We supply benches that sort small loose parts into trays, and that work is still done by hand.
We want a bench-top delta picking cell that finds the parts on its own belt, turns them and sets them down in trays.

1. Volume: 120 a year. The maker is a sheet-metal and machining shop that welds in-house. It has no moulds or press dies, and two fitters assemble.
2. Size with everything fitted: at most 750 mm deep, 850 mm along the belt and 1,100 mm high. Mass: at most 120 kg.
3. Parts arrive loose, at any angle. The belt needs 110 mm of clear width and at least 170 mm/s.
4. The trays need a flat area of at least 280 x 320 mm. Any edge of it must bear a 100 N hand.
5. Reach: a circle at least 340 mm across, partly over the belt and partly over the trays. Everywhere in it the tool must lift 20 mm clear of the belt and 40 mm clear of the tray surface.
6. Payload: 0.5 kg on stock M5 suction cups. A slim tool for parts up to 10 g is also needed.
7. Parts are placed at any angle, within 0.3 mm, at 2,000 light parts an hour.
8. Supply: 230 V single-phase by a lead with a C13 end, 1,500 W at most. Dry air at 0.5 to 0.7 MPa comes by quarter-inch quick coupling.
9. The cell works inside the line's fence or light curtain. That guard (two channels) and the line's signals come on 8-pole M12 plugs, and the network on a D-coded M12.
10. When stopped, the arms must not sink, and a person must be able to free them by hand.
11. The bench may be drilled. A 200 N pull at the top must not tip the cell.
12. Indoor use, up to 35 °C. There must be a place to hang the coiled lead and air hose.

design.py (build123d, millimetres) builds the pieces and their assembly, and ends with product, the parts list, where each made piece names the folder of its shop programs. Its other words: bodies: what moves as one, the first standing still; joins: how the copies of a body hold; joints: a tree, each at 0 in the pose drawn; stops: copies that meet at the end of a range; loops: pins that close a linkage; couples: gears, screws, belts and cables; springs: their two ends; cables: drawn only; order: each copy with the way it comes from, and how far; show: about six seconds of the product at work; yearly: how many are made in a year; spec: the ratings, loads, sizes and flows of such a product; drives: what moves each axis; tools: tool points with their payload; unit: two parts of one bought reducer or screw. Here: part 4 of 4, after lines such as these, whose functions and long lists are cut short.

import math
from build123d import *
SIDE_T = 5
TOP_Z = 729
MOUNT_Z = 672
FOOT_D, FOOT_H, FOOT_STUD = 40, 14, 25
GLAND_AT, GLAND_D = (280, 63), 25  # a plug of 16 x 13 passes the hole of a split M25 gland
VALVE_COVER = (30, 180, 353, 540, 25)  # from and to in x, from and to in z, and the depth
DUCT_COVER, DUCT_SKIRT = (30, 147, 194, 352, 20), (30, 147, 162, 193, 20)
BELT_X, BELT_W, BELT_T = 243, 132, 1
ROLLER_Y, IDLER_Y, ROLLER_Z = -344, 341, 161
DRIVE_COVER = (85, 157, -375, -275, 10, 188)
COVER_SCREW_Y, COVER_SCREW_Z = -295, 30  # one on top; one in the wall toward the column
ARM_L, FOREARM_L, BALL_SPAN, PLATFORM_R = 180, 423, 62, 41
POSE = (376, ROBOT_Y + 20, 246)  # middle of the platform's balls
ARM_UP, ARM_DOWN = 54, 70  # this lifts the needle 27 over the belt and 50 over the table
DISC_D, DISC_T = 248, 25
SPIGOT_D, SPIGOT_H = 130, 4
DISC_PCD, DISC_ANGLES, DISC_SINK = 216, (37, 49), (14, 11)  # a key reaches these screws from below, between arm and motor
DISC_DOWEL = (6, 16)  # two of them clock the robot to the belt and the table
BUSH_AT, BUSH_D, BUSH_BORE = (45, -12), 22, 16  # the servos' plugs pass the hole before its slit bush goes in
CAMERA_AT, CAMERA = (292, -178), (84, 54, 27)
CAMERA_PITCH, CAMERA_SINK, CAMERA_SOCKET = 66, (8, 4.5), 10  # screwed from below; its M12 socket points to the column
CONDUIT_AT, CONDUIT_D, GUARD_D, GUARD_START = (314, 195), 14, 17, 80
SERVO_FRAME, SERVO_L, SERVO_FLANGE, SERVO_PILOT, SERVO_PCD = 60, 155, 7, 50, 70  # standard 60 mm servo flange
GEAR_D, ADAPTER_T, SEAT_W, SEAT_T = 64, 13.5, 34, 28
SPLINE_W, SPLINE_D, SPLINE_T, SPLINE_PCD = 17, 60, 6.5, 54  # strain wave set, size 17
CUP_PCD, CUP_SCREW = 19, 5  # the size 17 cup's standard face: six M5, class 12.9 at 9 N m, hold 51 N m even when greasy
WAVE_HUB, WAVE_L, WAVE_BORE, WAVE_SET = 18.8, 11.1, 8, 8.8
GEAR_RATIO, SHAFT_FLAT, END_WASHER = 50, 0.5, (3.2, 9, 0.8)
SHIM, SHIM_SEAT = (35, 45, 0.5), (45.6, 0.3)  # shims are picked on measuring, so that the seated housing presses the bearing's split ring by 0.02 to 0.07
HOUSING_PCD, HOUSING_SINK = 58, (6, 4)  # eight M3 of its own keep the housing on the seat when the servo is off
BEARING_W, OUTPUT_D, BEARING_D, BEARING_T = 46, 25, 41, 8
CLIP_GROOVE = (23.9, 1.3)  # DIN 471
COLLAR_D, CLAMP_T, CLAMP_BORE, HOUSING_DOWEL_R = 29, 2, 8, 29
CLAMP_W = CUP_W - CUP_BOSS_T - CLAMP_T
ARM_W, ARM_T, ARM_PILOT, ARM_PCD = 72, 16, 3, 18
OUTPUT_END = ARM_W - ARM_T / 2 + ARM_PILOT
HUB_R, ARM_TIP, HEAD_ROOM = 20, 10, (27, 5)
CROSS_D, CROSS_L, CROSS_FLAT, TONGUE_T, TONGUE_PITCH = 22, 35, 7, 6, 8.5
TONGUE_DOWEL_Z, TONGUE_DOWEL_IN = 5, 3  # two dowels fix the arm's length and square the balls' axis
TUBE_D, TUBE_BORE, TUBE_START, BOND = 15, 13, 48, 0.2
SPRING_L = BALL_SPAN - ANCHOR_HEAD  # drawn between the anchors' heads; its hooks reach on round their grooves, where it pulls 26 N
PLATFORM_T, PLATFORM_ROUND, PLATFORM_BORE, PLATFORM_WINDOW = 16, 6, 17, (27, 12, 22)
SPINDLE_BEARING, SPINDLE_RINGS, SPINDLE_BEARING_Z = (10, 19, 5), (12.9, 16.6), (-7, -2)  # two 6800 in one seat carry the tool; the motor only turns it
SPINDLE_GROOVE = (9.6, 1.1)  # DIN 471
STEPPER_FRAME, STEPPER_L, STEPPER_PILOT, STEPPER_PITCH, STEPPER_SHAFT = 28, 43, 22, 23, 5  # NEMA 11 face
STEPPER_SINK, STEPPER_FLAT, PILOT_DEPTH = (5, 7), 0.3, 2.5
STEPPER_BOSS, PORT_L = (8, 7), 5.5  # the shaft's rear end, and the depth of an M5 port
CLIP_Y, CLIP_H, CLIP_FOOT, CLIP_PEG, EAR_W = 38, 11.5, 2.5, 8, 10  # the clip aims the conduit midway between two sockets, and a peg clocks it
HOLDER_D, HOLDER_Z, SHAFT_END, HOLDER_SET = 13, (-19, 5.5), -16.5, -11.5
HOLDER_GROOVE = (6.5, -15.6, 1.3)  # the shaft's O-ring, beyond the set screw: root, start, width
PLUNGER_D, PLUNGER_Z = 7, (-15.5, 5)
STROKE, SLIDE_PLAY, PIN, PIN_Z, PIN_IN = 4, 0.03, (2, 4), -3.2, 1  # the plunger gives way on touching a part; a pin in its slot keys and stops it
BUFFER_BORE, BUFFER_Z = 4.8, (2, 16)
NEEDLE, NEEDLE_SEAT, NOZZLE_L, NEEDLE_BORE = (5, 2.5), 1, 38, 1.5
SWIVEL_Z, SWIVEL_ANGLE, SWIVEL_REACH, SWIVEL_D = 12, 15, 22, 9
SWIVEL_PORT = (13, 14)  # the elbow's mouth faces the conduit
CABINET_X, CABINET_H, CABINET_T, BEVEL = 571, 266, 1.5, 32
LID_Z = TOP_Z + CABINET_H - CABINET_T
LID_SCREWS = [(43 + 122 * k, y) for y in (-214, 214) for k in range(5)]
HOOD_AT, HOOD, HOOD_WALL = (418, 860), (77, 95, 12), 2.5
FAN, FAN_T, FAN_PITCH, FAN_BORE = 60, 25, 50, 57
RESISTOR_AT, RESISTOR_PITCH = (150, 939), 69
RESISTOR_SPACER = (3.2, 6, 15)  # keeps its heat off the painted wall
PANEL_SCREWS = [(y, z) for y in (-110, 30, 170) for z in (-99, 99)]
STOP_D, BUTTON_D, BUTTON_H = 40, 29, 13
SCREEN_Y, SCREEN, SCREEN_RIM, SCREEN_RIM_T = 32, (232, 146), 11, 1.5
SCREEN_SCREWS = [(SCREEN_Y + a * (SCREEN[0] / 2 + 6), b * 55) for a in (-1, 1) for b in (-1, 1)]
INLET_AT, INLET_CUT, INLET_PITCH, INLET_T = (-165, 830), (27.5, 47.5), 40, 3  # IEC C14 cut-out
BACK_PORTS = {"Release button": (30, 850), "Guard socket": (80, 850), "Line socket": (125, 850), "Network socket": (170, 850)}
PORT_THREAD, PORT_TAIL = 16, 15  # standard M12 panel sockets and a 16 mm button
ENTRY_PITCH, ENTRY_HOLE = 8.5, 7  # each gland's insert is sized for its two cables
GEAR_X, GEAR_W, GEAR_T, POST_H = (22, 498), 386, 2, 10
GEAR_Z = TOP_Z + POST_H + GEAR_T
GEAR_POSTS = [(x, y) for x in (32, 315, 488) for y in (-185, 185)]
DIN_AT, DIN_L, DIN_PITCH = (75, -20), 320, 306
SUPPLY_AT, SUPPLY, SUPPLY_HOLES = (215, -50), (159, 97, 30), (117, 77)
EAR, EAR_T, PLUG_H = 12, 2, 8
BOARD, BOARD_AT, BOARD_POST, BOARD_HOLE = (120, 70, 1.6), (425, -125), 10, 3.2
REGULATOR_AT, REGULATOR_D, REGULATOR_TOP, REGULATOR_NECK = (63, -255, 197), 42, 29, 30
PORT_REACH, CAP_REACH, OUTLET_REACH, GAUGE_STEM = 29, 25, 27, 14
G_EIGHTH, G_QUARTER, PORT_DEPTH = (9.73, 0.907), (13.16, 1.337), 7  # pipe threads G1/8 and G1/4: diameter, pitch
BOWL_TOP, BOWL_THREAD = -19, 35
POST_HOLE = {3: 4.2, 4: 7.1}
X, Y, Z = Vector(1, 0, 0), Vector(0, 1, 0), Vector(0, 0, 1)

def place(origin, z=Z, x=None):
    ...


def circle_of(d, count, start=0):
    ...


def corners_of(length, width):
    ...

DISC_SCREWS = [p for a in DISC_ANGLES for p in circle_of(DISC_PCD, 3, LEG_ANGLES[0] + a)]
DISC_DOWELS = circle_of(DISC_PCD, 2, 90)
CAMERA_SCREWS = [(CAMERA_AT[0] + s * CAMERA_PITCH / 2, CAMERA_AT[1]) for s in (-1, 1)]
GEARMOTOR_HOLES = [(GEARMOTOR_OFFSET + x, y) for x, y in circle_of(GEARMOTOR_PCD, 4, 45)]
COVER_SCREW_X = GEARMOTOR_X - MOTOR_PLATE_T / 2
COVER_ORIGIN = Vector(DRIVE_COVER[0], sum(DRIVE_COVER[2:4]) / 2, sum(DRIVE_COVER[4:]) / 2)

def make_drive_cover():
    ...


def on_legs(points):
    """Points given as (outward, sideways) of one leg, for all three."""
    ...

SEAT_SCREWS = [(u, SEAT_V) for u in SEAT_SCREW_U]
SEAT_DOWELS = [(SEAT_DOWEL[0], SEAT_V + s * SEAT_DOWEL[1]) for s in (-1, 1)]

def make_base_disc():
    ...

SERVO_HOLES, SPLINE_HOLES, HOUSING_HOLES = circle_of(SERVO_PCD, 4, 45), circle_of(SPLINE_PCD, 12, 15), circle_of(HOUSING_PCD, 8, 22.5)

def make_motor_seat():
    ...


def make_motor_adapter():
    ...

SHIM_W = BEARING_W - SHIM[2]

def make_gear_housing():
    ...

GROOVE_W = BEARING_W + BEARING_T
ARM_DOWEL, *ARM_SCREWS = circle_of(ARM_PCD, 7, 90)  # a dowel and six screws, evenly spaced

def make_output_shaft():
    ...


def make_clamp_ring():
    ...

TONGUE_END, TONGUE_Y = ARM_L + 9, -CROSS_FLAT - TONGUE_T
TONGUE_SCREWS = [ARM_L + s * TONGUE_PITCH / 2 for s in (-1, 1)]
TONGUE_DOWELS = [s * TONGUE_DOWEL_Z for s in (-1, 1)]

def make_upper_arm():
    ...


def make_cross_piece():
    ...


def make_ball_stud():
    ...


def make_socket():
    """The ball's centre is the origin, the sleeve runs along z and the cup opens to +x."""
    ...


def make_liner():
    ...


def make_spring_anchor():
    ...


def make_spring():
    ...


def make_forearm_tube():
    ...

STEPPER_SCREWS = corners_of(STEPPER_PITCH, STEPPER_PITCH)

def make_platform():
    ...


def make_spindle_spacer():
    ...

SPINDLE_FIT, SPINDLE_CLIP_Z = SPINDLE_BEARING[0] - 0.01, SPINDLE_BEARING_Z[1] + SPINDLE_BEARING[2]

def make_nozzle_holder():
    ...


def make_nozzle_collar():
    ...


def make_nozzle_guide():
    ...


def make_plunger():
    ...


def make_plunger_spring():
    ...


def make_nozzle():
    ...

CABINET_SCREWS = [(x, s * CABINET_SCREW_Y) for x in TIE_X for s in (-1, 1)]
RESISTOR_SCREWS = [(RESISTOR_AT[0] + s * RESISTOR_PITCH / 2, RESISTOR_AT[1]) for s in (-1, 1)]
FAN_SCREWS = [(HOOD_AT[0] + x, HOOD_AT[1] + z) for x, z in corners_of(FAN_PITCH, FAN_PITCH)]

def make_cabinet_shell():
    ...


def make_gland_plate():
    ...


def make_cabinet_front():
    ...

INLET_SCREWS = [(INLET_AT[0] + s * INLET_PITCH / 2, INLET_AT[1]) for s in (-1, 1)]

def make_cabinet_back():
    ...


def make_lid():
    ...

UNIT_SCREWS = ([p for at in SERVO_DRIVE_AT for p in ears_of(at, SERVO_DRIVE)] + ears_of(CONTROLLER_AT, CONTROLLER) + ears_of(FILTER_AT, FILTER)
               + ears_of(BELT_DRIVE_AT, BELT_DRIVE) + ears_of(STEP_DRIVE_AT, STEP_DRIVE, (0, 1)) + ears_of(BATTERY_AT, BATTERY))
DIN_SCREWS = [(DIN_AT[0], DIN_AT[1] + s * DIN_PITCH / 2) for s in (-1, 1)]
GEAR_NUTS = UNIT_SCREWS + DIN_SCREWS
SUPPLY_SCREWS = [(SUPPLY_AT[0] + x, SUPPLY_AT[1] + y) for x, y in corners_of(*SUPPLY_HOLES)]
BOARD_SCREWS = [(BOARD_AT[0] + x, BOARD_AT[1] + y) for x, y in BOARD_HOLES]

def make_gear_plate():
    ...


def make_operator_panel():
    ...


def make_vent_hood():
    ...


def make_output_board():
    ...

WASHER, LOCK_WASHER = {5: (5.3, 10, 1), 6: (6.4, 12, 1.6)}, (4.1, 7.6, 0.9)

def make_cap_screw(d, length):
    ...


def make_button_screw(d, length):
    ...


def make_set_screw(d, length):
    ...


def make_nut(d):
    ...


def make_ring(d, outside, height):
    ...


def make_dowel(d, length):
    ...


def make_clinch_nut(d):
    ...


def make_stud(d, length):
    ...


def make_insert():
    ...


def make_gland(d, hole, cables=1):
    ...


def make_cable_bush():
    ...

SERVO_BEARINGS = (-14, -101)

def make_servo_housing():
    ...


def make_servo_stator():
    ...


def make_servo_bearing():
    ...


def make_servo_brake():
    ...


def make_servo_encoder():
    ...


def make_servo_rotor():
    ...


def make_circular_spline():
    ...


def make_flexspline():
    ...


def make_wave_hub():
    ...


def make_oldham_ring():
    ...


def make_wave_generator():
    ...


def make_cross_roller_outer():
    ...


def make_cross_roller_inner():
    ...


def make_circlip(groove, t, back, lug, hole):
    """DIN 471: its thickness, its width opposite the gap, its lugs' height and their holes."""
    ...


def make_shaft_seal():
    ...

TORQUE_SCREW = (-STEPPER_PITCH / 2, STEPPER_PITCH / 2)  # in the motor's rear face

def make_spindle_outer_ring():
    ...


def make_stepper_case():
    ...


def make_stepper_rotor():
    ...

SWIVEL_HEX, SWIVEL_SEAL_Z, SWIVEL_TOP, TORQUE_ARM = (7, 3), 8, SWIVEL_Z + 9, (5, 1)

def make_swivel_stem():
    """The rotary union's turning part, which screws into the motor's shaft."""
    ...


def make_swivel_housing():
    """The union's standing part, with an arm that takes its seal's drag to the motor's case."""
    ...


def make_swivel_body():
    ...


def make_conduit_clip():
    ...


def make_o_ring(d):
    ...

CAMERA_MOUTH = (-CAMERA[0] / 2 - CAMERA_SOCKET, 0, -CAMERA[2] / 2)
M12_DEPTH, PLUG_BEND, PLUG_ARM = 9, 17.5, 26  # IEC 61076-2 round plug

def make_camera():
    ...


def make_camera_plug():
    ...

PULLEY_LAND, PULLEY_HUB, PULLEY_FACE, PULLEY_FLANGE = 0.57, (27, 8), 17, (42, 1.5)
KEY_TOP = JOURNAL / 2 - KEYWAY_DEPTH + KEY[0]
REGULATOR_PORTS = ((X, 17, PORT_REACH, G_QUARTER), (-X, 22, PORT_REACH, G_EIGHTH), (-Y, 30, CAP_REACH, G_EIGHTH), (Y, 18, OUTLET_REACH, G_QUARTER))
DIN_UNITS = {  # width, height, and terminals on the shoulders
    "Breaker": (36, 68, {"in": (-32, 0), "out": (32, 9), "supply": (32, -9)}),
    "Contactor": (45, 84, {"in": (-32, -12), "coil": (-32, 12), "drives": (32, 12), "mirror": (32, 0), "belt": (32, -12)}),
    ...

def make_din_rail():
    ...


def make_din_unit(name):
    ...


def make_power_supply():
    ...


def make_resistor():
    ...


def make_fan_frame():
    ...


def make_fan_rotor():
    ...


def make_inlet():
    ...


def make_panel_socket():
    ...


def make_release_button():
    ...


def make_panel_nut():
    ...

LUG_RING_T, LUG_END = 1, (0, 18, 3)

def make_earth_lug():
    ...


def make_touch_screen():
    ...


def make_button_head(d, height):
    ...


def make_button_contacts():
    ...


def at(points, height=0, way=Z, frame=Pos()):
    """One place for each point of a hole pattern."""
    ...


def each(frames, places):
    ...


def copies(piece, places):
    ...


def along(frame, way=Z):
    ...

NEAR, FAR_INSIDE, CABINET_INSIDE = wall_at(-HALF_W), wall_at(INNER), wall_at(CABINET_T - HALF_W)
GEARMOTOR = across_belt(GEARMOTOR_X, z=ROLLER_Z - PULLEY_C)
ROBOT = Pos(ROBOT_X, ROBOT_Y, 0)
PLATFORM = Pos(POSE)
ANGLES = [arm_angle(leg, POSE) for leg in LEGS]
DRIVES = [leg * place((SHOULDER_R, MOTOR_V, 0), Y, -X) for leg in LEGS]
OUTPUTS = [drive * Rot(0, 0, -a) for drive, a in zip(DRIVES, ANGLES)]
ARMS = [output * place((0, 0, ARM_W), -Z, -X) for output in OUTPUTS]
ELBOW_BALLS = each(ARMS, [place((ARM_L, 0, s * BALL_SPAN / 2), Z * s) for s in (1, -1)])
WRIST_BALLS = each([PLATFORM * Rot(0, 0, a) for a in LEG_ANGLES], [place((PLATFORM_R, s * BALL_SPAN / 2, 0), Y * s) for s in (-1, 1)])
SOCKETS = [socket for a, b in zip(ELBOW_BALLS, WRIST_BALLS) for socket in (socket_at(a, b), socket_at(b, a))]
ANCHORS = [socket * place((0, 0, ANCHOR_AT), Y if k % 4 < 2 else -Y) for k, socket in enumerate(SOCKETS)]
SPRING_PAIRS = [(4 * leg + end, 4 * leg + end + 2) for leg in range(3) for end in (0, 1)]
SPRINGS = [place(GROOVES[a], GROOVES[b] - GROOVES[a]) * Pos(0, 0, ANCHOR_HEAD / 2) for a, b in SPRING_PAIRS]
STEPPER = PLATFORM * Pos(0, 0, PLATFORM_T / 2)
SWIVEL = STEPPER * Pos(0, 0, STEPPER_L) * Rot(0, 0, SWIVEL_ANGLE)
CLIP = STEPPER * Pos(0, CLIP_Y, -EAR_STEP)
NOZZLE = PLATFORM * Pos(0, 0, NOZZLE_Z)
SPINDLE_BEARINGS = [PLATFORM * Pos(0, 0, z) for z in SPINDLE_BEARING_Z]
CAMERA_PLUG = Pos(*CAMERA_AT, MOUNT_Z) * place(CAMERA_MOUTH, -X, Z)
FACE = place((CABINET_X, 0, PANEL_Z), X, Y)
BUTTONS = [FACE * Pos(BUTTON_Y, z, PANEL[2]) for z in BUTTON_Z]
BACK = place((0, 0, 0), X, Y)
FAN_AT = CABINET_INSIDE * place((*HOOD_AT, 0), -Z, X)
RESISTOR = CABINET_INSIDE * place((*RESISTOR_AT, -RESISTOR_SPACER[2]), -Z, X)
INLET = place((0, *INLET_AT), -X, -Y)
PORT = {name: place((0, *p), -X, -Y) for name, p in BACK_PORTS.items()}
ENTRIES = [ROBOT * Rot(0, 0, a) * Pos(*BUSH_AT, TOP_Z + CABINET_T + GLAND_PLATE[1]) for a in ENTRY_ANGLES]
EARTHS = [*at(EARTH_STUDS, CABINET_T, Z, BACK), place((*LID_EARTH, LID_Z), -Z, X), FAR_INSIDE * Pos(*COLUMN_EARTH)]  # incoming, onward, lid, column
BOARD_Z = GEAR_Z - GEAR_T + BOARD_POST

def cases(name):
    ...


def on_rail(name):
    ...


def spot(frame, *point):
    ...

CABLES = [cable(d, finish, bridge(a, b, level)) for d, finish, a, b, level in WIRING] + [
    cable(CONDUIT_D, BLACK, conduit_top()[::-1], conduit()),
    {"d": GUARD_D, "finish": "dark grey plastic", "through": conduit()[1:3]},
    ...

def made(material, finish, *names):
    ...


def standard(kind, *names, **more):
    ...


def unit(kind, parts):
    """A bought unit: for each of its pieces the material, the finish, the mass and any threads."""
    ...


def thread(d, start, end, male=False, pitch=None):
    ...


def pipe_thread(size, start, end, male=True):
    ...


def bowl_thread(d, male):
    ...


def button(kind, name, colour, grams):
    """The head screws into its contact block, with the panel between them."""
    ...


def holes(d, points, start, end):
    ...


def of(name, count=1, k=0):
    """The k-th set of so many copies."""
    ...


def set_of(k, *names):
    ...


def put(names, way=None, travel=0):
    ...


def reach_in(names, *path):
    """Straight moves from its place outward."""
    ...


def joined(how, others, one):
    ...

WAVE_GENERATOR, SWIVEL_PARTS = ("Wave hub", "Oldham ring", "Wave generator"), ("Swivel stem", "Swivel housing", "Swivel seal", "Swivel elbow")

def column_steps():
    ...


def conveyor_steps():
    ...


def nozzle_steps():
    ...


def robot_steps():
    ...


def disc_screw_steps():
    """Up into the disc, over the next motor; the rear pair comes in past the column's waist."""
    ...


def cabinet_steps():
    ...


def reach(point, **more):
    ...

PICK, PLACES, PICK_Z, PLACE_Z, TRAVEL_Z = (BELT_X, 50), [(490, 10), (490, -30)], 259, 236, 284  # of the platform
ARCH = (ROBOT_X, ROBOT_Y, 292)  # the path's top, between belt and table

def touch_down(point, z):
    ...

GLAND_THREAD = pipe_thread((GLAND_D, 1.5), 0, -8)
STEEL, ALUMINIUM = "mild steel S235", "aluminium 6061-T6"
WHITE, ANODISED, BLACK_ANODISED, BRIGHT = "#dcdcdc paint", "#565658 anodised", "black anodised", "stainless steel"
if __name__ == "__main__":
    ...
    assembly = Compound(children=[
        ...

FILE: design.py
        place(COVER_ORIGIN, X, Y) * make_drive_cover(),  # Drive cover-1
        *copies(make_button_screw(3, 6), [Pos(COVER_SCREW_X, COVER_SCREW_Y, DRIVE_COVER[5]), place((COVER_SCREW_X, DRIVE_COVER[3], COVER_SCREW_Z), Y)]),  # Drive cover screw

        ROBOT * Pos(0, 0, MOUNT_Z) * make_base_disc(),  # Base disc-1
        *copies(make_cap_screw(8, 25), at(DISC_SCREWS, MOUNT_Z - DISC_T + DISC_SINK[1], -Z, ROBOT)),  # Disc screw
        *copies(make_cable_bush(), at(on_legs([BUSH_AT]), MOUNT_Z - DISC_T, -Z, ROBOT)),  # Cable bush
        *copies(make_dowel(*DISC_DOWEL), at(DISC_DOWELS, MOUNT_Z - DISC_DOWEL[1] / 2, Z, ROBOT)),  # Disc dowel
        *copies(make_dowel(4, 16), at(on_legs(SEAT_DOWELS), MOUNT_Z - DISC_T - 8.5, Z, ROBOT)),  # Seat dowel
        *copies(make_cap_screw(8, 45), at(on_legs(SEAT_SCREWS), MOUNT_Z + SPIGOT_H, Z, ROBOT)),  # Seat screw
        *copies(make_motor_seat(), each(DRIVES, [Pos(0, 0, SEAT_W)])),  # Motor seat
        *copies(make_gear_housing(), DRIVES),  # Gear housing
        *copies(make_dowel(3, 8), each(DRIVES, [Pos(HOUSING_DOWEL_R, 0, SEAT_W - 4.5)])),  # Housing dowel
        *copies(make_cap_screw(3, 30), each(DRIVES, at(HOUSING_HOLES, SEAT_W + SEAT_T - HOUSING_SINK[1]))),  # Housing screw
        *copies(make_ring(*SHIM), each(DRIVES, [Pos(0, 0, SHIM_W)])),  # Bearing shim
        *copies(make_motor_adapter(), DRIVES),  # Motor adapter
        *copies(make_cap_screw(5, 50), each(DRIVES, at(SERVO_HOLES, -SERVO_FLANGE, -Z))),  # Tie screw
        *copies(make_servo_housing(), DRIVES),  # Servo housing
        *copies(make_servo_stator(), DRIVES),  # Servo stator
        *copies(make_servo_bearing(), each(DRIVES, [Pos(0, 0, w) for w in SERVO_BEARINGS])),  # Servo bearing
        *copies(make_servo_brake(), DRIVES),  # Servo brake
        *copies(make_servo_encoder(), DRIVES),  # Servo encoder
        *copies(make_servo_rotor(), DRIVES),  # Servo rotor
        *copies(make_wave_generator(), each(DRIVES, [Pos(0, 0, SPLINE_W)])),  # Wave generator
        *copies(make_oldham_ring(), each(DRIVES, [Pos(0, 0, SPLINE_W)])),  # Oldham ring
        *copies(make_wave_hub(), each(DRIVES, [Pos(0, 0, SPLINE_W)])),  # Wave hub
        *copies(make_set_screw(3, 5), each(DRIVES, [place(way * (r + 5) + Z * (SPLINE_W - WAVE_SET), way) for way, r in ((X, WAVE_BORE / 2 - SHAFT_FLAT), (Y, WAVE_BORE / 2))])),  # Wave set screw
        *copies(make_ring(*END_WASHER), each(DRIVES, [Pos(0, 0, SPLINE_W)])),  # End washer
        *copies(make_cap_screw(3, 6), each(DRIVES, [Pos(0, 0, SPLINE_W + END_WASHER[2])])),  # End screw
        *copies(make_circular_spline(), each(DRIVES, [Pos(0, 0, SPLINE_W)])),  # Circular spline
        *copies(make_cap_screw(3, 12), each(DRIVES, at(SPLINE_HOLES, SPLINE_W - SPLINE_T, -Z))),  # Spline screw
        *copies(make_flexspline(), each(OUTPUTS, [Pos(0, 0, SPLINE_W)])),  # Flexspline
        *copies(make_clamp_ring(), each(OUTPUTS, [Pos(0, 0, CLAMP_W)])),  # Clamp ring
        *copies(make_cap_screw(CUP_SCREW, 12), each(OUTPUTS, at(circle_of(CUP_PCD, 6), CLAMP_W, -Z))),  # Cup screw
        *copies(make_output_shaft(), OUTPUTS),  # Output shaft
        *copies(make_cross_roller_outer(), each(DRIVES, [Pos(0, 0, BEARING_W)])),  # Cross roller outer ring
        *copies(make_cross_roller_inner(), each(OUTPUTS, [Pos(0, 0, BEARING_W)])),  # Cross roller inner ring
        *copies(make_circlip(CLIP_GROOVE[0], 1.2, 3, 4.4, 2), each(OUTPUTS, [Pos(0, 0, GROOVE_W)])),  # Circlip
        *copies(make_shaft_seal(), each(DRIVES, [place((0, 0, SEAT_W + SEAT_T), -Z)])),  # Shaft seal
        *copies(make_upper_arm(), ARMS),  # Upper arm
        *copies(make_dowel(3, 8), each(OUTPUTS, [Pos(*ARM_DOWEL, OUTPUT_END - 3.5)])),  # Arm dowel
        *copies(make_cap_screw(4, 16), each(ARMS, at(ARM_SCREWS, HEAD_ROOM[1] - ARM_T / 2, -Z))),  # Arm screw
        *copies(make_cross_piece(), each(ARMS, [Pos(ARM_L, 0, 0)])),  # Cross-piece
        *copies(make_cap_screw(4, 12), each(ARMS, [place((x, TONGUE_Y, 0), -Y) for x in TONGUE_SCREWS])),  # Tongue screw
        *copies(make_dowel(3, 8), each(ARMS, [place((ARM_L, TONGUE_DOWEL_IN - CROSS_FLAT, z), -Y) for z in TONGUE_DOWELS])),  # Tongue dowel
        *copies(make_ball_stud(), ELBOW_BALLS + WRIST_BALLS),  # Ball stud
        *copies(make_socket(), SOCKETS),  # Socket
        *copies(make_liner(), each(SOCKETS, [place((0, 0, 0), X)])),  # Liner
        *copies(make_spring_anchor(), ANCHORS),  # Spring anchor
        *copies(make_forearm_tube(), each(SOCKETS[::2], [Pos(0, 0, TUBE_START)])),  # Forearm tube
        *copies(make_spring(), SPRINGS),  # Spring
        PLATFORM * make_platform(),  # Platform-1
        *copies(make_ring(SPINDLE_BEARING[0], SPINDLE_RINGS[0], SPINDLE_BEARING[2]), SPINDLE_BEARINGS),  # Spindle inner ring
        *copies(make_spindle_outer_ring(), SPINDLE_BEARINGS),  # Spindle outer ring
        PLATFORM * Pos(0, 0, SPINDLE_CLIP_Z) * make_circlip(SPINDLE_GROOVE[0], 1, 1.8, 3.3, 1.5),  # Spindle circlip-1
        PLATFORM * Pos(0, 0, SPINDLE_CLIP_Z) * make_spindle_spacer(),  # Spindle spacer-1
        STEPPER * make_stepper_case(),  # Stepper case-1
        STEPPER * make_stepper_rotor(),  # Stepper rotor-1
        *copies(make_cap_screw(2.5, 12), at(STEPPER_SCREWS, STEPPER_SINK[1] - PLATFORM_T / 2, -Z, PLATFORM)),  # Stepper screw
        SWIVEL * make_swivel_stem(),  # Swivel stem-1
        SWIVEL * make_swivel_housing(),  # Swivel housing-1
        SWIVEL * Pos(0, 0, SWIVEL_SEAL_Z) * make_o_ring(5),  # Swivel seal-1
        STEPPER * Pos(*TORQUE_SCREW, STEPPER_L + TORQUE_ARM[1]) * make_cap_screw(2.5, 4),  # Swivel screw-1
        SWIVEL * make_swivel_body(),  # Swivel elbow-1
        CLIP * make_conduit_clip(),  # Conduit clip-1
        CLIP * Pos(0, 0, CLIP_FOOT) * make_button_screw(3, 8),  # Clip screw-1
        PLATFORM * make_nozzle_holder(),  # Nozzle holder-1
        PLATFORM * place((0, STEPPER_SHAFT / 2 - STEPPER_FLAT + 4, HOLDER_SET), Y) * make_set_screw(3, 4),  # Holder screw-1
        NOZZLE * make_nozzle_collar(),  # Nozzle collar-1
        NOZZLE * make_nozzle_guide(),  # Nozzle guide-1
        NOZZLE * make_plunger(),  # Plunger-1
        NOZZLE * place((0, PLUNGER_D / 2 - PIN_IN, PIN_Z), Y) * make_dowel(*PIN),  # Plunger pin-1
        NOZZLE * Pos(0, 0, BUFFER_Z[0]) * make_plunger_spring(),  # Plunger spring-1
        NOZZLE * make_nozzle(),  # Nozzle-1
        PLATFORM * Pos(0, 0, HOLDER_GROOVE[1] + HOLDER_GROOVE[2] / 2) * make_o_ring(STEPPER_SHAFT),  # Shaft O-ring-1
        Pos(*CAMERA_AT, MOUNT_Z) * make_camera(),  # Camera-1
        *copies(make_cap_screw(4, 30), at(CAMERA_SCREWS, MOUNT_Z - CAMERA[2] + CAMERA_SINK[1], -Z)),  # Camera screw
        CAMERA_PLUG * make_camera_plug(),  # Camera plug-1
        place((*CONDUIT_AT, MOUNT_Z), -Z) * make_gland(20, CONDUIT_D),  # Conduit gland-1

        Pos(0, 0, TOP_Z) * make_cabinet_shell(),  # Cabinet shell-1
        Pos(CABINET_X, 0, TOP_Z) * make_cabinet_front(),  # Cabinet front-1
        BACK * Pos(0, TOP_Z) * make_cabinet_back(),  # Cabinet back-1
        ROBOT * Pos(0, 0, TOP_Z + CABINET_T) * make_gland_plate(),  # Gland plate-1
        *copies(make_gland(GLAND_D, ENTRY_HOLE, 2), ENTRIES[:3]),  # Servo gland
        *copies(make_gland(GLAND_D, ENTRY_HOLE, 2), ENTRIES[3:]),  # Entry gland
        *copies(make_cap_screw(6, 10), at(CABINET_SCREWS, TOP_Z + CABINET_T)),  # Cabinet screw
        *copies(make_clinch_nut(4), at(LID_SCREWS, LID_Z - CABINET_T, -Z)),  # Lid nut
        Pos(0, 0, LID_Z) * make_lid(),  # Lid-1
        *copies(make_cap_screw(4, 8), at(LID_SCREWS, LID_Z + CABINET_T)),  # Lid screw
        FACE * make_operator_panel(),  # Operator panel-1
        *copies(make_cap_screw(4, 6), at(PANEL_SCREWS, -CABINET_T, -Z, FACE)),  # Panel screw
        FACE * Pos(SCREEN_Y, 0) * make_touch_screen(),  # Touch screen-1
        *copies(make_cap_screw(4, 6), at(SCREEN_SCREWS, -SCREEN_RIM_T, -Z, FACE)),  # Screen screw
        BUTTONS[0] * make_button_head(STOP_D, BUTTON_H),  # Stop button-1
        BUTTONS[1] * make_button_head(BUTTON_D, BUTTON_H),  # Reset button-1
        BUTTONS[2] * make_button_head(BUTTON_D, BUTTON_H),  # Halt button-1
        BUTTONS[3] * make_button_head(BUTTON_D, BUTTON_H),  # Start button-1
        BUTTONS[0] * make_button_contacts(),  # Stop contacts-1
        BUTTONS[1] * make_button_contacts(),  # Reset contacts-1
        BUTTONS[2] * make_button_contacts(),  # Halt contacts-1
        BUTTONS[3] * make_button_contacts(),  # Start contacts-1
        NEAR * Pos(*HOOD_AT) * make_vent_hood(),  # Vent hood-1
        *copies(make_insert(), at(FAN_SCREWS, 0, -Z, NEAR)),  # Hood insert
        FAN_AT * make_fan_frame(),  # Fan frame-1
        FAN_AT * make_fan_rotor(),  # Fan rotor-1
        *copies(make_cap_screw(4, 35), at(FAN_SCREWS, -FAN_T, -Z, CABINET_INSIDE)),  # Fan screw
        RESISTOR * make_resistor(),  # Braking resistor-1
        *copies(make_ring(*RESISTOR_SPACER), at(RESISTOR_SCREWS, 0, -Z, CABINET_INSIDE)),  # Resistor spacer
        *copies(make_button_screw(3, 20), at(RESISTOR_SCREWS, 0, Z, NEAR)),  # Resistor screw
        PORT["Guard socket"] * make_panel_socket(),  # Guard socket-1
        PORT["Line socket"] * make_panel_socket(),  # Line socket-1
        PORT["Network socket"] * make_panel_socket(),  # Network socket-1
        *copies(make_panel_nut(), at([p for name, p in BACK_PORTS.items() if name.endswith("socket")], CABINET_T, Z, BACK)),  # Socket nut
        PORT["Release button"] * make_release_button(),  # Release button-1
        BACK * Pos(*BACK_PORTS["Release button"], CABINET_T) * make_panel_nut(),  # Release nut-1
        INLET * make_inlet(),  # Mains inlet-1
        *copies(make_clinch_nut(3), at(INLET_SCREWS, CABINET_T, Z, BACK)),  # Inlet nut
        *copies(make_button_screw(3, 8), at(INLET_SCREWS, -INLET_T, -Z, BACK)),  # Inlet screw
        *copies(make_stud(4, 10), each(EARTHS[:3], [Pos(0, 0, -CABINET_T)])),  # Earth stud
        *copies(make_earth_lug(), EARTHS),  # Earth lug
        *copies(make_ring(*LOCK_WASHER), each(EARTHS, [Pos(0, 0, LUG_RING_T)])),  # Earth washer
        *copies(make_nut(4), each(EARTHS[:3], [Pos(0, 0, LUG_RING_T + LOCK_WASHER[2])])),  # Earth nut
        EARTHS[3] * Pos(0, 0, LUG_RING_T + LOCK_WASHER[2]) * make_cap_screw(4, 6),  # Earth screw-1
        *copies(make_ring(4, POST_HOLE[4], POST_H), at(GEAR_POSTS, TOP_Z)),  # Gear plate post
        Pos(0, 0, GEAR_Z - GEAR_T) * make_gear_plate(),  # Gear plate-1
        *copies(make_clinch_nut(4), at(GEAR_NUTS, GEAR_Z - GEAR_T, -Z)),  # Gear plate nut
        *copies(make_cap_screw(4, 8), at(GEAR_POSTS, GEAR_Z)),  # Gear plate screw
        Pos(*DIN_AT, GEAR_Z) * make_din_rail(),  # Top hat rail-1
        *copies(make_button_screw(4, 6), at(DIN_SCREWS, GEAR_Z + 1)),  # Top hat screw
        on_rail("Breaker") * make_din_unit("Breaker"),  # Breaker-1
        on_rail("Contactor") * make_din_unit("Contactor"),  # Contactor-1
        on_rail("Safety relay") * make_din_unit("Safety relay"),  # Safety relay-1
        on_rail("Terminal block") * make_din_unit("Terminal block"),  # Terminal block-1
        Pos(*SUPPLY_AT, GEAR_Z) * make_power_supply(),  # Power supply-1
        *copies(make_button_screw(3, 5), at(SUPPLY_SCREWS, GEAR_Z - GEAR_T, -Z)),  # Supply screw
        *cases("Servo drive"),  # Servo drive
        *cases("Controller"),  # Controller
        *cases("Mains filter"),  # Mains filter
        *cases("Belt drive"),  # Belt drive
        *cases("Stepper drive"),  # Stepper drive
        *cases("Brake battery"),  # Brake battery
        *copies(make_cap_screw(4, 6), at(UNIT_SCREWS, GEAR_Z + EAR_T)),  # Unit screw
        *copies(make_ring(3, POST_HOLE[3], BOARD_POST), at(BOARD_SCREWS, GEAR_Z - GEAR_T)),  # Board post

        Pos(*BOARD_AT, BOARD_Z) * make_output_board(),  # Output board-1
        *copies(make_button_screw(3, 6), at(BOARD_SCREWS, BOARD_Z + BOARD[2])),  # Board screw
    ])

product = {
    "name": "Delta picking cell",
    "yearly": 120,
    "pieces": {
        **made(STEEL, WHITE, "Near side", "Far side", "Back plate", "Deck", "Mounting plate", "Top tie", "Foot bar", "Front beam", "Beam cap", "Anchor lug", "Table support", "Bearer", "Gland plate"),
        **made("steel DC01", WHITE, "Nose", "Valve cover", "Duct cover", "Duct skirt", "Drive cover", "Cabinet shell", "Cabinet front", "Cabinet back", "Lid"),
        **made(STEEL, "zinc steel", "Sole", "Motor plate"),
        **made("galvanised steel DX51D", "zinc steel", "Gear plate"),
        **made("stainless steel 304", BRIGHT, "Hook", "Regulator bracket", "Slider bed", "Belt guide"),
        **made("stainless steel 303", BRIGHT, "Drive roller", "Idler axle", "Spring anchor"),
        **made("stainless steel 303", "blackened steel", "Nozzle holder", "Plunger", "Nozzle"),
        **made("brass C360", "blackened steel", "Nozzle guide"),
        **made("stainless steel 420", BRIGHT, "Ball stud"),
        **made("alloy steel 42CrMo4", "blackened steel", "Output shaft"),
        **made("steel C45", "blackened steel", "Clamp ring"),
        **made("spring steel", "blackened steel", "Spring", "Plunger spring"),
        **made(ALUMINIUM, "aluminium", "Drive plate", "Front rail", "Idler plate", "Idler roller", "Plate spacer", "Motor adapter", "Gear housing", "Cross-piece", "Spindle spacer", "Nozzle collar"),
        **made(ALUMINIUM, BLACK_ANODISED, "Base disc", "Motor seat", "Upper arm", "Operator panel"),
        **made(ALUMINIUM, ANODISED, "Socket"),
        **made(ALUMINIUM, "#707072 anodised", "Table"),
        **made("aluminium 7075-T6", ANODISED, "Platform"),
        **made("aluminium 5052-H32", BLACK_ANODISED, "Edge strip"),
        **made("acetal (POM)", "black plastic", "Liner"),
        **made("PA12", "grey plastic", "Vent hood"),
        **made("FR4", "green plastic", "Output board"),
        **standard("ISO4762 M2.5x12", "Stepper screw"), **standard("ISO4762 M3x6", "End screw"), **standard("ISO4762 M3x12", "Spline screw"),
        **standard("ISO4762 M2.5x4", "Swivel screw"), **standard("ISO4762 M3x30", "Housing screw"), **standard("ISO4762 M5x12", "Cup screw"),
        **standard("ISO4762 M4x6", "Panel screw", "Screen screw", "Unit screw", "Earth screw"), **standard("ISO4762 M4x8", "Lid screw", "Gear plate screw"),
        **standard("ISO4762 M4x8", "Bracket screw", finish=BRIGHT), **standard("ISO4762 M4x12", "Tongue screw"), **standard("ISO4762 M4x16", "Arm screw"),
        **standard("ISO4762 M4x25", "Ejector screw"), **standard("ISO4762 M4x30", "Take-up screw", "Camera screw"), **standard("ISO4762 M4x35", "Fan screw"),
        **standard("ISO4762 M5x8", "Hook screw", finish=BRIGHT), **standard("ISO4762 M5x10", "Sole screw"), **standard("ISO4762 M5x16", "Bed screw"), **standard("ISO4762 M5x50", "Tie screw"),
        **standard("ISO4762 M6x10", "Cabinet screw"), **standard("ISO4017 M6x16", "Gearmotor screw"), **standard("ISO7089 M6", "Gearmotor washer"), **standard("ISO4762 M6x20", "Table screw"),
        **standard("ISO4762 M6x25", "Motor plate screw"), **standard("ISO4762 M8x25", "Disc screw"), **standard("ISO4762 M8x45", "Seat screw"),
        **standard("ISO7380 M3x5", "Supply screw"), **standard("ISO7380 M3x6", "Drive cover screw", "Board screw"), **standard("ISO7380 M3x20", "Resistor screw"), **standard("ISO7380 M4x8", "Skirt screw"),
        **standard("ISO7380 M3x8", "Clip screw", "Inlet screw"), **standard("ISO7380 M4x6", "Top hat screw"), **standard("ISO7380 M4x8", "Cover screw", finish=BRIGHT), **standard("ISO7380 M4x10", "Strip screw", finish=BRIGHT),
        **standard("ISO10642 M3x8", "Guide screw", finish=BRIGHT), **standard("ISO10642 M5x16", "Rail screw", "Leg screw", finish=BRIGHT), **standard("ISO4017 M6x60", "Jack screw"),
        **standard("ISO4026 M3x4", "Holder screw"), **standard("ISO4026 M3x5", "Wave set screw"), **standard("ISO4026 M5x6", "Pulley screw"),
        **standard("ISO4032 M4", "Earth nut"), **standard("ISO4032 M6", "Jack nut"), **standard("ISO4035 M10", "Foot nut"),
        **standard("ISO2338 2x4", "Plunger pin"), **standard("ISO2338 3x8", "Housing dowel", "Arm dowel", "Tongue dowel"), **standard("ISO2338 4x16", "Seat dowel"), **standard("ISO2338 6x16", "Disc dowel"),
        **standard("CLINCH M3", "Inlet nut"), **standard("CLINCH M4", "Lid nut", "Gear plate nut"), **standard("STANDOFF M3x10", "Board post"), **standard("STANDOFF M4x10", "Gear plate post"),
        **standard("STUD M4x10", "Earth stud"), **standard("INSERT M4x6", "Hood insert"), **standard("ORING 5x1", "Shaft O-ring"),
        **standard("ISO4762 M5x8", "P-clip screw"), **standard("ISO7089 M5", "P-clip washer"), **standard("ISO7089 M5", "Hook washer", finish=BRIGHT),
        **standard("CLINCH M5", "Bed nut", material="hardened stainless steel", finish=BRIGHT),  # type SP, which is harder than the stainless bed
        **unit("spring lock washer M4, DIN 127 B, 4.1 x 7.6 x 0.9", {"Earth washer": ("spring steel", "zinc steel", 0.2)}),
        **standard("BEARING 6901", "Bearing inner ring", "Bearing outer ring"), **standard("BEARING 6800", "Spindle inner ring", "Spindle outer ring"),
        **unit("shim ring 35 x 45 x 0.5, steel, DIN 988", {"Bearing shim": ("steel", "steel", 2.5)}),
        **unit("aluminium round spacer M3 x 15, plain, outside 6", {"Resistor spacer": ("aluminium", "aluminium", 0.8)}),
        **unit("large washer ISO 7093 M3, 9 x 0.8", {"End washer": ("steel", "zinc steel", 0.4)}),
        **unit("feather key DIN 6885, form A, 4 x 4 x 20", {"Key": ("steel", "steel", 2.4)}),
        **standard("shaft circlip DIN 471 25 x 1.2, groove 23.9 x 1.3", "Circlip", material="spring steel", finish="blackened steel", grams=1.8, flexible=True),
        **standard("shaft circlip DIN 471 10 x 1, groove 9.6 x 1.1", "Spindle circlip", material="spring steel", finish="blackened steel", grams=0.4, flexible=True),
        **unit("bolt-down levelling foot M10 x 25, base 40 with an ear for M8, 150 kg", {"Levelling foot": ("steel", "blackened steel", 105, thread(10, (0, 0, 0), (0, 0, FOOT_STUD), True))}),
        **{name: spec for name, depth in (("Valve post", VALVE_COVER[4]), ("Duct post", DUCT_COVER[4])) for name, spec in unit(
            f"male-female hexagon standoff M4 x {depth} + 5, 7 across flats, brass",
            {name: ("brass", "nickel", depth / 3, thread(4, (0, 0, 0), (0, 0, -SIDE_T), True), thread(4, (0, 0, depth), (0, 0, depth - 10)))}).items()},
        **unit("split cable gland M25 x 1.5 with a slit insert for one plugged cable of 6 to 7 mm, nylon", {"Belt gland": ("PA6", "black plastic", 20, GLAND_THREAD)}),
        **unit("split cable gland M25 x 1.5 with a slit insert for two plugged cables of 5 to 7 mm, nylon", {"Servo gland": ("PA6", "black plastic", 20, GLAND_THREAD)}),
        **unit("split cable gland M25 x 1.5 with a slit insert for two plugged cables of 3 to 7 mm, nylon", {"Entry gland": ("PA6", "black plastic", 20, GLAND_THREAD)}),
        **unit("P-clip 7 mm, band 12 wide, rubber-lined steel, M5", {"P-clip band": ("zinc steel", "zinc steel", 4.7), "P-clip liner": ("rubber", "black rubber", 0.8)}),
        **unit("conduit gland M20 x 1.5 for 14 mm conduit", {"Conduit gland": ("PA6", "black plastic", 9, thread(20, (0, 0, 0), (0, 0, -8), True, 1.5))}),
        **unit("slit rubber cable bush 22 x 16", {"Cable bush": ("rubber", "black rubber", 3)}),
        **unit("conduit clip for 14 mm conduit, screwed, with a locating peg", {"Conduit clip": ("PA6", "black plastic", 2)}),
        **unit("carbon fibre tube 14.8 x 13, cut to 327", {"Forearm tube": ("carbon fibre", "black plastic", 21)}),
        **unit("AC servo motor 60 mm, 230 V 400 W, 1.27 N m, with 24 V brake and multi-turn 17-bit absolute encoder, shaft cut to order", {
            "Servo housing": ("aluminium", "black paint", 480), "Servo stator": ("steel", "copper", 560), "Servo bearing": ("steel", "steel", 27), "Servo brake": ("steel", "steel", 250),
            "Servo encoder": ("FR4", "green plastic", 20), "Servo rotor": ("steel", "steel", 400, thread(3, (0, 0, SPLINE_W - 0.3), (0, 0, SPLINE_W - 7.3)))}),
        **unit("strain wave reducer, size 17 cup set with Oldham coupling and 8 mm bore, ratio 50, 16 N m", {
            "Circular spline": ("steel", "steel", 75), "Flexspline": ("steel", "steel", 30),
            "Wave generator": ("steel", "steel", 45), "Oldham ring": ("steel", "steel", 3),
            "Wave hub": ("steel", "steel", 11, *[thread(3, way * (WAVE_HUB / 2) - Z * WAVE_SET, way * (WAVE_BORE / 2) - Z * WAVE_SET) for way in (X, Y)])}),
        **unit("crossed roller bearing 25 x 41 x 8, split outer ring, 3.83 kN", {"Cross roller outer ring": ("steel", "steel", 29), "Cross roller inner ring": ("steel", "steel", 21)}),
        **unit("rotary shaft seal 25 x 37 x 5, type A, nbr", {"Shaft seal": ("rubber NBR", "black rubber", 6.5)}),
        **unit("hollow-shaft stepper motor NEMA 11, 24 V 1 A, 0.09 N m, with M5 rear port, encoder and index", {
            "Stepper case": ("steel", "black paint", 120, *holes(2.5, STEPPER_SCREWS, 0, 4), *holes(2.5, [TORQUE_SCREW], STEPPER_L, STEPPER_L - 4)),
            "Stepper rotor": ("steel", "steel", 33, *holes(5, [(0, 0)], STEPPER_L, STEPPER_L - PORT_L))}),
        **unit("rotary union M5 for vacuum, 4 mm push-in elbow, 1500 rpm, with torque arm", {
            "Swivel stem": ("brass", "nickel", 2.5, thread(5, (0, 0, 0), (0, 0, -4), True)), "Swivel housing": ("brass", "nickel", 8),
            "Swivel seal": ("rubber NBR", "black rubber", 0.1), "Swivel elbow": ("PBT", "black plastic", 3)}),
        **unit("gigabit camera with ring light, 24 V 4 W", {"Camera": ("aluminium", "grey paint", 190, thread(12, CAMERA_MOUTH, Vector(CAMERA_MOUTH) + X * M12_DEPTH, pitch=1))}),
        **unit("circular cable plug M12 X, 8 pins, angled, moulded on its lead", {"Camera plug": ("PA6", "black plastic", 15, pipe_thread((12, 1), 0, 0.5 - M12_DEPTH))}),
        **unit("geared motor 90 mm, 230 V 40 W, 15 to 1, with encoder", {"Gearmotor": ("aluminium", "black paint", 3900, *holes(6, GEARMOTOR_HOLES, 0, 14)), "Gearmotor shaft": ("steel", "steel", 75)}),
        **unit("timing pulley HTD 5M, 24 teeth, 15 mm belt, bore 12, keyway", {
            "Pulley": ("aluminium", "aluminium", 59, thread(5, (PULLEY_HUB[0] / 2, 0, PULLEY_HUB[1] / 2), (KEY_TOP + 0.3, 0, PULLEY_HUB[1] / 2)))}),
        **unit("timing belt HTD 5M, 300 long, 15 wide", {"Toothed belt": ("rubber", "black rubber", 17)}),
        **unit("endless polyurethane conveyor belt 1496 x 132 x 1", {"Conveyor belt": ("TPU", "white plastic", 230)}),
        **unit("filter regulator G1/4, 10 bar", {
            "Regulator": ("aluminium", "black paint", 150, thread(REGULATOR_NECK, (0, 0, REGULATOR_TOP), (0, 0, 43), True, 1.5), bowl_thread(BOWL_THREAD, True), bowl_thread(6, False),
                          *[thread(d, way * reach, way * (reach - PORT_DEPTH - 2), False, pitch) for way, _, reach, (d, pitch) in REGULATOR_PORTS]),
            "Filter bowl": ("PC", "clear", 25, bowl_thread(BOWL_THREAD, False), thread(8, (0, 0, -98), (0, 0, -95), False, 1)),
            "Filter element": ("bronze", "dark grey plastic", 20, bowl_thread(6, True)), "Bowl drain": ("brass", "nickel", 6, thread(8, (0, 0, -98), (0, 0, -95), True, 1))}),
        **unit("quick coupling plug G1/4", {"Air plug": ("steel", "nickel", 16, pipe_thread(G_QUARTER, 0, -PORT_DEPTH))}),
        **unit("push-in pneumatic fitting G1/4, 6 mm tube, straight, 10 bar", {"Outlet fitting": ("brass", "nickel", 21.7, pipe_thread(G_QUARTER, 0, -PORT_DEPTH))}),
        **unit("hexagon nipple G1/8", {"Gauge stem": ("brass", "nickel", 12, pipe_thread(G_EIGHTH, 0, -PORT_DEPTH), pipe_thread(G_EIGHTH, GAUGE_STEM, GAUGE_STEM + PORT_DEPTH))}),
        **unit("pressure gauge 54 mm, 0 to 10 bar, back entry", {"Gauge": ("ABS", "black plastic", 55, pipe_thread(G_EIGHTH, 0, PORT_DEPTH + 1, False))}),
        **unit("blanking cap G1/8", {"Port cap": ("aluminium", "grey paint", 8, pipe_thread(G_EIGHTH, 0, -PORT_DEPTH))}),
        **unit("regulator panel nut M30 x 1.5", {"Regulator nut": ("POM", "red plastic", 9, thread(REGULATOR_NECK, (0, 0, 0), (0, 0, 12), pitch=1.5))}),
        **unit("vacuum ejector with supply valve, release valve, filter and switch, 24 V 2 W", {"Ejector": ("PBT", "light grey plastic", 110)}),
        **unit("touch screen 10 inch, 24 V 10 W", {"Touch screen": ("ABS", "black plastic", 900)}),
        **button("emergency stop button 22 mm, 40 mm head, twist release, two break contacts 24 V 3 A", "Stop", "#f01818", 25),
        **button("push button 22 mm, yellow, make contact 24 V 3 A", "Reset", "#e8e020", 15),
        **button("push button 22 mm, red, break contact 24 V 3 A", "Halt", "#e03830", 15),
        **button("push button 22 mm, green, make contact 24 V 3 A", "Start", "#10e020", 15),
        **unit("cabinet fan 60 mm, 24 V 2 W, 38 m3/h", {"Fan frame": ("PBT", "black plastic", 40), "Fan rotor": ("PBT", "black plastic", 20)}),
        **unit("braking resistor 100 ohm 40 W, aluminium case, with a break thermostat at 120 C", {"Braking resistor": ("aluminium", "aluminium", 80, *holes(3, [(s * RESISTOR_PITCH / 2, 0) for s in (-1, 1)], 0, 4))}),
        **unit("IEC appliance inlet with switch and fuse, C14, 10 A, screwed", {"Mains inlet": ("PA6", "black plastic", 25)}),
        **unit("M12 bulkhead socket with leads, A-coded, 8 poles, 30 V 2 A", dict.fromkeys(("Guard socket", "Line socket"), ("brass", "nickel", 21, pipe_thread((PORT_THREAD, 1.5), 0, -PORT_TAIL)))),
        **unit("M12 bulkhead socket with leads, D-coded, for Ethernet", {"Network socket": ("brass", "nickel", 21, pipe_thread((PORT_THREAD, 1.5), 0, -PORT_TAIL))}),
        **unit("panel nut M16 x 1.5", {"Socket nut": ("brass", "nickel", 2.8, pipe_thread((PORT_THREAD, 1.5), 0, 3, False))}),
        **unit("flush hold-to-run button 16 mm with leads, two make contacts 24 V 3 A", {"Release button": ("stainless steel 304", BRIGHT, 16, pipe_thread((PORT_THREAD, 1), 0, -PORT_TAIL))}),
        **unit("panel nut M16 x 1", {"Release nut": ("brass", "nickel", 2.8, pipe_thread((PORT_THREAD, 1), 0, 3, False))}),
        **unit("ring terminal M4 for the earth wire", {"Earth lug": ("copper", "tin", 2)}),
        **unit("top hat rail EN 60715, 35 x 7.5, cut to 320", {"Top hat rail": ("steel", "zinc steel", 116)}),
        **unit("two-pole circuit breaker 230 V 10 A", {"Breaker": ("PA6", "white plastic", 230)}),
        **unit("contactor 230 V 12 A, coil 24 V, with mirror contact", {"Contactor": ("PA6", "dark grey plastic", 400)}),
        **unit("configurable two-channel safety relay 24 V for stop button and guard, with feedback loop and 6 safe outputs of 2 A", {"Safety relay": ("PA6", "yellow plastic", 420)}),
        **unit("row of rail terminals with earth terminals, 500 V 24 A", {"Terminal block": ("PA6", "grey plastic", 200)}),
        **unit("enclosed power supply 24 V 150 W, 6.5 A, 159 x 97 x 30", {"Power supply": ("aluminium", "aluminium", 480, *holes(3, corners_of(*SUPPLY_HOLES), 0, 4))}),
        **unit("AC servo drive 230 V 400 W, 2.8 A, 9 A peak, real-time Ethernet, two-channel safe torque off, brake chopper, backup cell for the encoder", {"Servo drive": ("PC-ABS", "dark grey plastic", 850)}),
        **unit("motion and vision controller 24 V 25 W", {"Controller": ("aluminium", "black paint", 700)}),
        **unit("mains filter 250 V 10 A", {"Mains filter": ("steel", "tin", 190)}),
        **unit("speed controller 230 V 40 W with encoder input", {"Belt drive": ("PC-ABS", "light grey plastic", 280)}),
        **unit("closed-loop stepper drive 24 V 2 A", {"Stepper drive": ("aluminium", "black paint", 150)}),
        **unit("lithium battery 27 V 1.5 Ah, nine CR123A cells with a 2 A fuse, in a screwed case", {"Brake battery": ("ABS", "black plastic", 190)}),
    },
    "bodies": {
        "frame": ["Back plate-1"],
        **{f"arm {k + 1}": set_of(k, "Upper arm", "Cross-piece", ("Tongue screw", 2), ("Tongue dowel", 2), ("Ball stud", 2), ("Arm screw", 6), "Arm dowel", "Output shaft", "Cross roller inner ring", "Circlip",
                                  "Flexspline", "Clamp ring", ("Cup screw", 6)) for k in range(3)},
        **{f"rotor {k + 1}": set_of(k, "Servo rotor", *WAVE_GENERATOR, ("Wave set screw", 2), "End washer", "End screw") for k in range(3)},
        **{f"forearm {k + 1}": set_of(k, "Forearm tube", ("Socket", 2), ("Liner", 2), ("Spring anchor", 2)) + ([] if k % 2 else of("Spring", 2, k // 2)) for k in range(6)},
        "platform": set_of(0, "Platform", ("Spindle outer ring", 2), "Spindle spacer", "Stepper case", ("Stepper screw", 4), *SWIVEL_PARTS[1:], "Swivel screw", "Conduit clip", "Clip screw") + of("Ball stud", 6, 1),
        "nozzle": set_of(0, "Stepper rotor", "Swivel stem", "Nozzle holder", ("Spindle inner ring", 2), "Spindle circlip", "Holder screw", "Shaft O-ring", "Nozzle collar", "Nozzle guide", "Plunger pin", "Plunger spring"),
        "plunger": ["Plunger-1", "Nozzle-1"],
        "belt motor": ["Gearmotor shaft-1"] + set_of(1, "Key", "Pulley", "Pulley screw"),
        "drive roller": set_of(0, "Drive roller", "Key", "Pulley", "Pulley screw", ("Bearing inner ring", 2)),
        "idler": ["Idler roller-1"] + of("Bearing outer ring", 2, 1),
    },
    # Screws and ball studs on the robot and the belt drive are set in thread locker, the nozzle's threads and the gear case's flanges in sealant
    "joins": [
        *[join for side in ("Near side-1", "Far side-1") for join in joined("weld", set_of(0, "Back plate", "Deck", "Mounting plate", ("Top tie", 2), "Nose", ("Foot bar", 2), "Front beam"), side)],
        *joined("weld", set_of(0, ("Beam cap", 2), ("Anchor lug", 2), ("Table support", 2), "Deck"), "Front beam-1"), *joined("weld", of("Table support", 2), "Bearer-1"), ["Deck-1", "Back plate-1", "weld"],
        *joined("weld", ["Cabinet front-1", "Cabinet back-1", "Gland plate-1"], "Cabinet shell-1"),
        *joined("press", of("Lid nut", len(LID_SCREWS)) + of("Gear plate post", len(GEAR_POSTS)), "Cabinet shell-1"), *joined("press", of("Inlet nut", 2) + of("Earth stud", 2), "Cabinet back-1"),
        ["Earth stud-3", "Lid-1", "press"], *joined("press", of("Board post", 6) + of("Gear plate nut", len(GEAR_NUTS)), "Gear plate-1"), *joined("press", of("Bed nut", 10), "Slider bed-1"),
        *joined("press", of("Hood insert", 4), "Vent hood-1"),  # the knurled inserts are melted in
        *joined("snap", set_of(0, *DIN_UNITS), "Top hat rail-1"), *joined("press", of("Cable bush", 3) + of("Seat dowel", 6) + of("Disc dowel", 2), "Base disc-1"),
        *[join for k in range(3) for join in joined("press", of("Tongue dowel", 2, k), f"Upper arm-{k + 1}")],
        *joined("press", of("Spindle outer ring", 2), "Platform-1"), ["Plunger pin-1", "Nozzle guide-1", "press"],
        *[set_of(k, *pair) + ["press"] for k in range(3) for pair in (("Shaft seal", "Motor seat"), ("Housing dowel", "Gear housing"), ("Arm dowel", "Output shaft"))],
        *[set_of(k, "Liner", "Socket") + ["press"] for k in range(12)],
        # Epoxy bonds the forearms; retaining compound holds the bearings' rings that turn.
        *[set_of(k, "Spring anchor", "Socket") + ["glue"] for k in range(12)], *[join for k in range(6) for join in joined("glue", of("Socket", 2, k), f"Forearm tube-{k + 1}")],
        *[set_of(k, "Cross roller inner ring", "Output shaft") + ["glue"] for k in range(3)],
        *joined("glue", of("Bearing inner ring", 2), "Drive roller-1"), *joined("glue", of("Bearing outer ring", 2, 1), "Idler roller-1"),
    ],
    # The controller keeps the needle in a work area 380 across, round (375, 30), and up to 60 over the table; beyond it a shoulder, run alone, brings the platform or a forearm against something
    # The balls swing 42 degrees sideways and have no stop; their cups are open, and the springs hold them on
    "joints": [
        *[{"name": f"shoulder {k + 1}", "type": "hinge", "on": "frame", "moves": f"arm {k + 1}", "at": tuple(ARMS[k].position), "axis": tuple(along(ARMS[k])),
           "range": [round(-ARM_DOWN - ANGLES[k]), round(ARM_UP - ANGLES[k])]} for k in range(3)],
        *[{"name": f"rotor {k + 1}", "type": "hinge", "on": "frame", "moves": f"rotor {k + 1}", "at": tuple(DRIVES[k].position), "axis": tuple(along(ARMS[k]))} for k in range(3)],
        *[{"name": f"elbow {k + 1}", "type": "ball", "on": f"arm {k // 2 + 1}", "moves": f"forearm {k + 1}", "at": tuple(ball.position), "axis": tuple(along(ball))} for k, ball in enumerate(ELBOW_BALLS)],
        {"name": "wrist", "type": "ball", "on": "forearm 1", "moves": "platform", "at": tuple(WRIST_BALLS[0].position), "axis": tuple(along(WRIST_BALLS[0]))},
        {"name": "nozzle", "type": "hinge", "on": "platform", "moves": "nozzle", "at": POSE, "axis": tuple(Z), "range": [-180, 180]},
        {"name": "plunger", "type": "slide", "on": "nozzle", "moves": "plunger", "at": tuple(NOZZLE.position), "axis": tuple(Z), "range": [0, STROKE]},
        {"name": "belt", "type": "hinge", "on": "frame", "moves": "belt motor", "at": tuple(GEARMOTOR.position), "axis": tuple(X)},
        {"name": "drive roller", "type": "hinge", "on": "frame", "moves": "drive roller", "at": (BELT_X, ROLLER_Y, ROLLER_Z), "axis": tuple(X)},
        {"name": "idler", "type": "hinge", "on": "frame", "moves": "idler", "at": (BELT_X, IDLER_Y, ROLLER_Z), "axis": tuple(X)},
    ],
    "stops": [{"joint": "plunger", "at": end, "between": ["Plunger-1", "Plunger pin-1"]} for end in (0, STROKE)],
    "loops": [{"between": [f"forearm {k + 1}", "platform"], "type": "ball", "at": tuple(WRIST_BALLS[k].position), "axis": tuple(along(WRIST_BALLS[k]))} for k in range(1, 6)],
    "couples": [
        *[{"follows": f"rotor {k + 1}", "drive": f"shoulder {k + 1}", "ratio": -GEAR_RATIO, "between": set_of(k, "Wave generator", "Flexspline"), "unit": True} for k in range(3)],
        {"follows": "drive roller", "drive": "belt", "between": of("Pulley", 2), "belt": "Toothed belt-1"},
        {"follows": "idler", "drive": "drive roller", "between": ["Idler roller-1", "Drive roller-1"], "belt": "Conveyor belt-1"},
    ],
    "springs": [{"copy": f"Spring-{k + 1}", "from": [f"forearm {a // 2 + 1}", tuple(spot(SPRINGS[k], 0, 0, 0))], "to": [f"forearm {b // 2 + 1}", tuple(spot(SPRINGS[k], 0, 0, SPRING_L))]}
                for k, (a, b) in enumerate(SPRING_PAIRS)]
    + [{"copy": "Plunger spring-1", "from": ["plunger", tuple(spot(NOZZLE, 0, 0, BUFFER_Z[0]))], "to": ["nozzle", tuple(spot(NOZZLE, 0, 0, BUFFER_Z[1]))]}],
    # The shoulders' ratings are the gear's: the motor could give 44 N m there, and its drive limits the current.
    "drives": [
        *[{"joint": f"shoulder {k + 1}", "by": set_of(k, "Servo stator", "Servo rotor"), "rated": 16, "peak": 34, "speed": 580, "brake": True} for k in range(3)],
        {"joint": "nozzle", "by": ["Stepper case-1", "Stepper rotor-1"], "rated": 0.07, "peak": 0.09, "speed": 2400},
        {"joint": "belt", "by": ["Gearmotor-1", "Gearmotor shaft-1"], "rated": 3, "peak": 3.6, "speed": 560},
    ],
    # The load is rated at the plunger's M5 port, which takes stock suction cups (20 mm: 11 N); the needle that is fitted is for parts of a few grams.
    "tools": [{"on": "Plunger-1", "at": tuple(spot(NOZZLE, 0, 0, PLUNGER_Z[0])), "payload_kg": 0.5}],
    # 230 V, 10 A: inlet with switch and fuse, filter, breaker, then power supply and terminals.
    # Earth: the inlet's has a stud of its own; a second stud feeds the terminals, and these the lid, the column and the mains cables.
    # 230 V, switched: the contactor feeds the three servo drives (2.8 A, 9 A peak each) and the belt's speed controller (0.4 A).
    # 24 V, 6.5 A, from the power supply: the fan, and by way of the terminals controller, touch screen and safety relay, each on a grey cable.
    # 24 V, switched, 2 A an output: the safety relay feeds both torque-off channels of the drives, the contactor's coil, the stepper drive (1 A) and the output board (1 A).
    # Shoulders: each servo has a 6 mm cable (three phases, earth, brake) and a 5 mm encoder cable to its own drive; the DC buses are linked, and the first drive's chopper feeds the braking resistor.
    # Brakes: output board, channels 1 to 3, to the drives' brake plugs; suppressor diodes clamp the coils at 28 V, so that they close at once. Ejector: valves on channels 4 and 5, vacuum switch to the controller.
    # Nozzle: stepper and encoder reach their drive by a 4 mm cable in the conduit, beside the vacuum hose.
    # Belt: motor and encoder reach the speed controller by a 7 mm cable through the column; it runs from the camera to the robot. Camera: powered and read by the controller.
    # Stop button, guard socket (two channels, for the line's fence or light curtain) and the resistor's thermostat each trip the safety relay, which takes the drives' torque off,
    # drops contactor, stepper and brakes, and tells the controller. Yellow resets it only if the contactor's mirror contact has closed; green and red go to the controller.
    # While the release button on the back is held, its two contacts, in series, pass the battery's current to the output board, where diodes lead it to the three brakes alone; this needs no mains.
    # Line and network sockets go to the controller.
    "cables": CABLES,
    "order": [
        *column_steps(), {"group": "conveyor", "steps": conveyor_steps()}, reach_in("@conveyor", Z * 60, X * 450), reach_in(of("Sole screw", 4), Z * 15, Z * 45 + X * 2, Z * 50, X * 450),
        put("Table-1", Z, 20), put(of("Table screw", 3), Z, 35), put("Edge strip-1", -Y, 15), put(of("Strip screw", 2), -Y, 20),
        {"group": "robot", "steps": robot_steps()}, reach_in("@robot", Z * -20, X * 560), *disc_screw_steps(),
        {"group": "nozzle tip", "steps": nozzle_steps()}, reach_in("@nozzle tip", Z * -9, X * 300),
        reach_in("Camera-1", Z * -30, Y * -100), reach_in(of("Camera screw", 2), Z * -35, Y * -100), reach_in("Camera plug-1", X * -12, Z * -60, Y * -100), reach_in("Conduit gland-1", Z * -30, Y * 100), *cabinet_steps(),
    ],
    "show": [
        *[step for k, goal in enumerate(PLACES) for step in (
            {"move": reach(ARCH, nozzle=90 * k, belt=-720 * k - 180), "seconds": 0.35},
            {"move": reach((*PICK, TRAVEL_Z), nozzle=0, belt=-720 * k - 360), "seconds": 0.35}, *touch_down(PICK, PICK_Z),
            {"move": reach(ARCH, nozzle=90 - 135 * k, belt=-720 * k - 540), "seconds": 0.35},
            {"move": reach((*goal, TRAVEL_Z), nozzle=180 - 270 * k, belt=-720 * k - 720), "seconds": 0.35}, *touch_down(goal, PLACE_Z))],
        {"move": reach(POSE, nozzle=0), "seconds": 0.5},
    ],
    "spec": {
        "grams": 100000,
        "volts": 230, "watts": 1500,
        "mates": [["Platform-1", "NEMA 11"], ["Motor adapter-1", "PCD 70"], ["Plunger-1", "M5"]],
        "flows": [{"of": "air", "bar": 1, "in": tuple(spot(SWIVEL, SWIVEL_PORT[0], SWIVEL_PORT[1] - 1, SWIVEL_Z)), "out": tuple(spot(NOZZLE, 0, 0, 1 - NOZZLE_L)), "bore": 1.2}],
    },
}
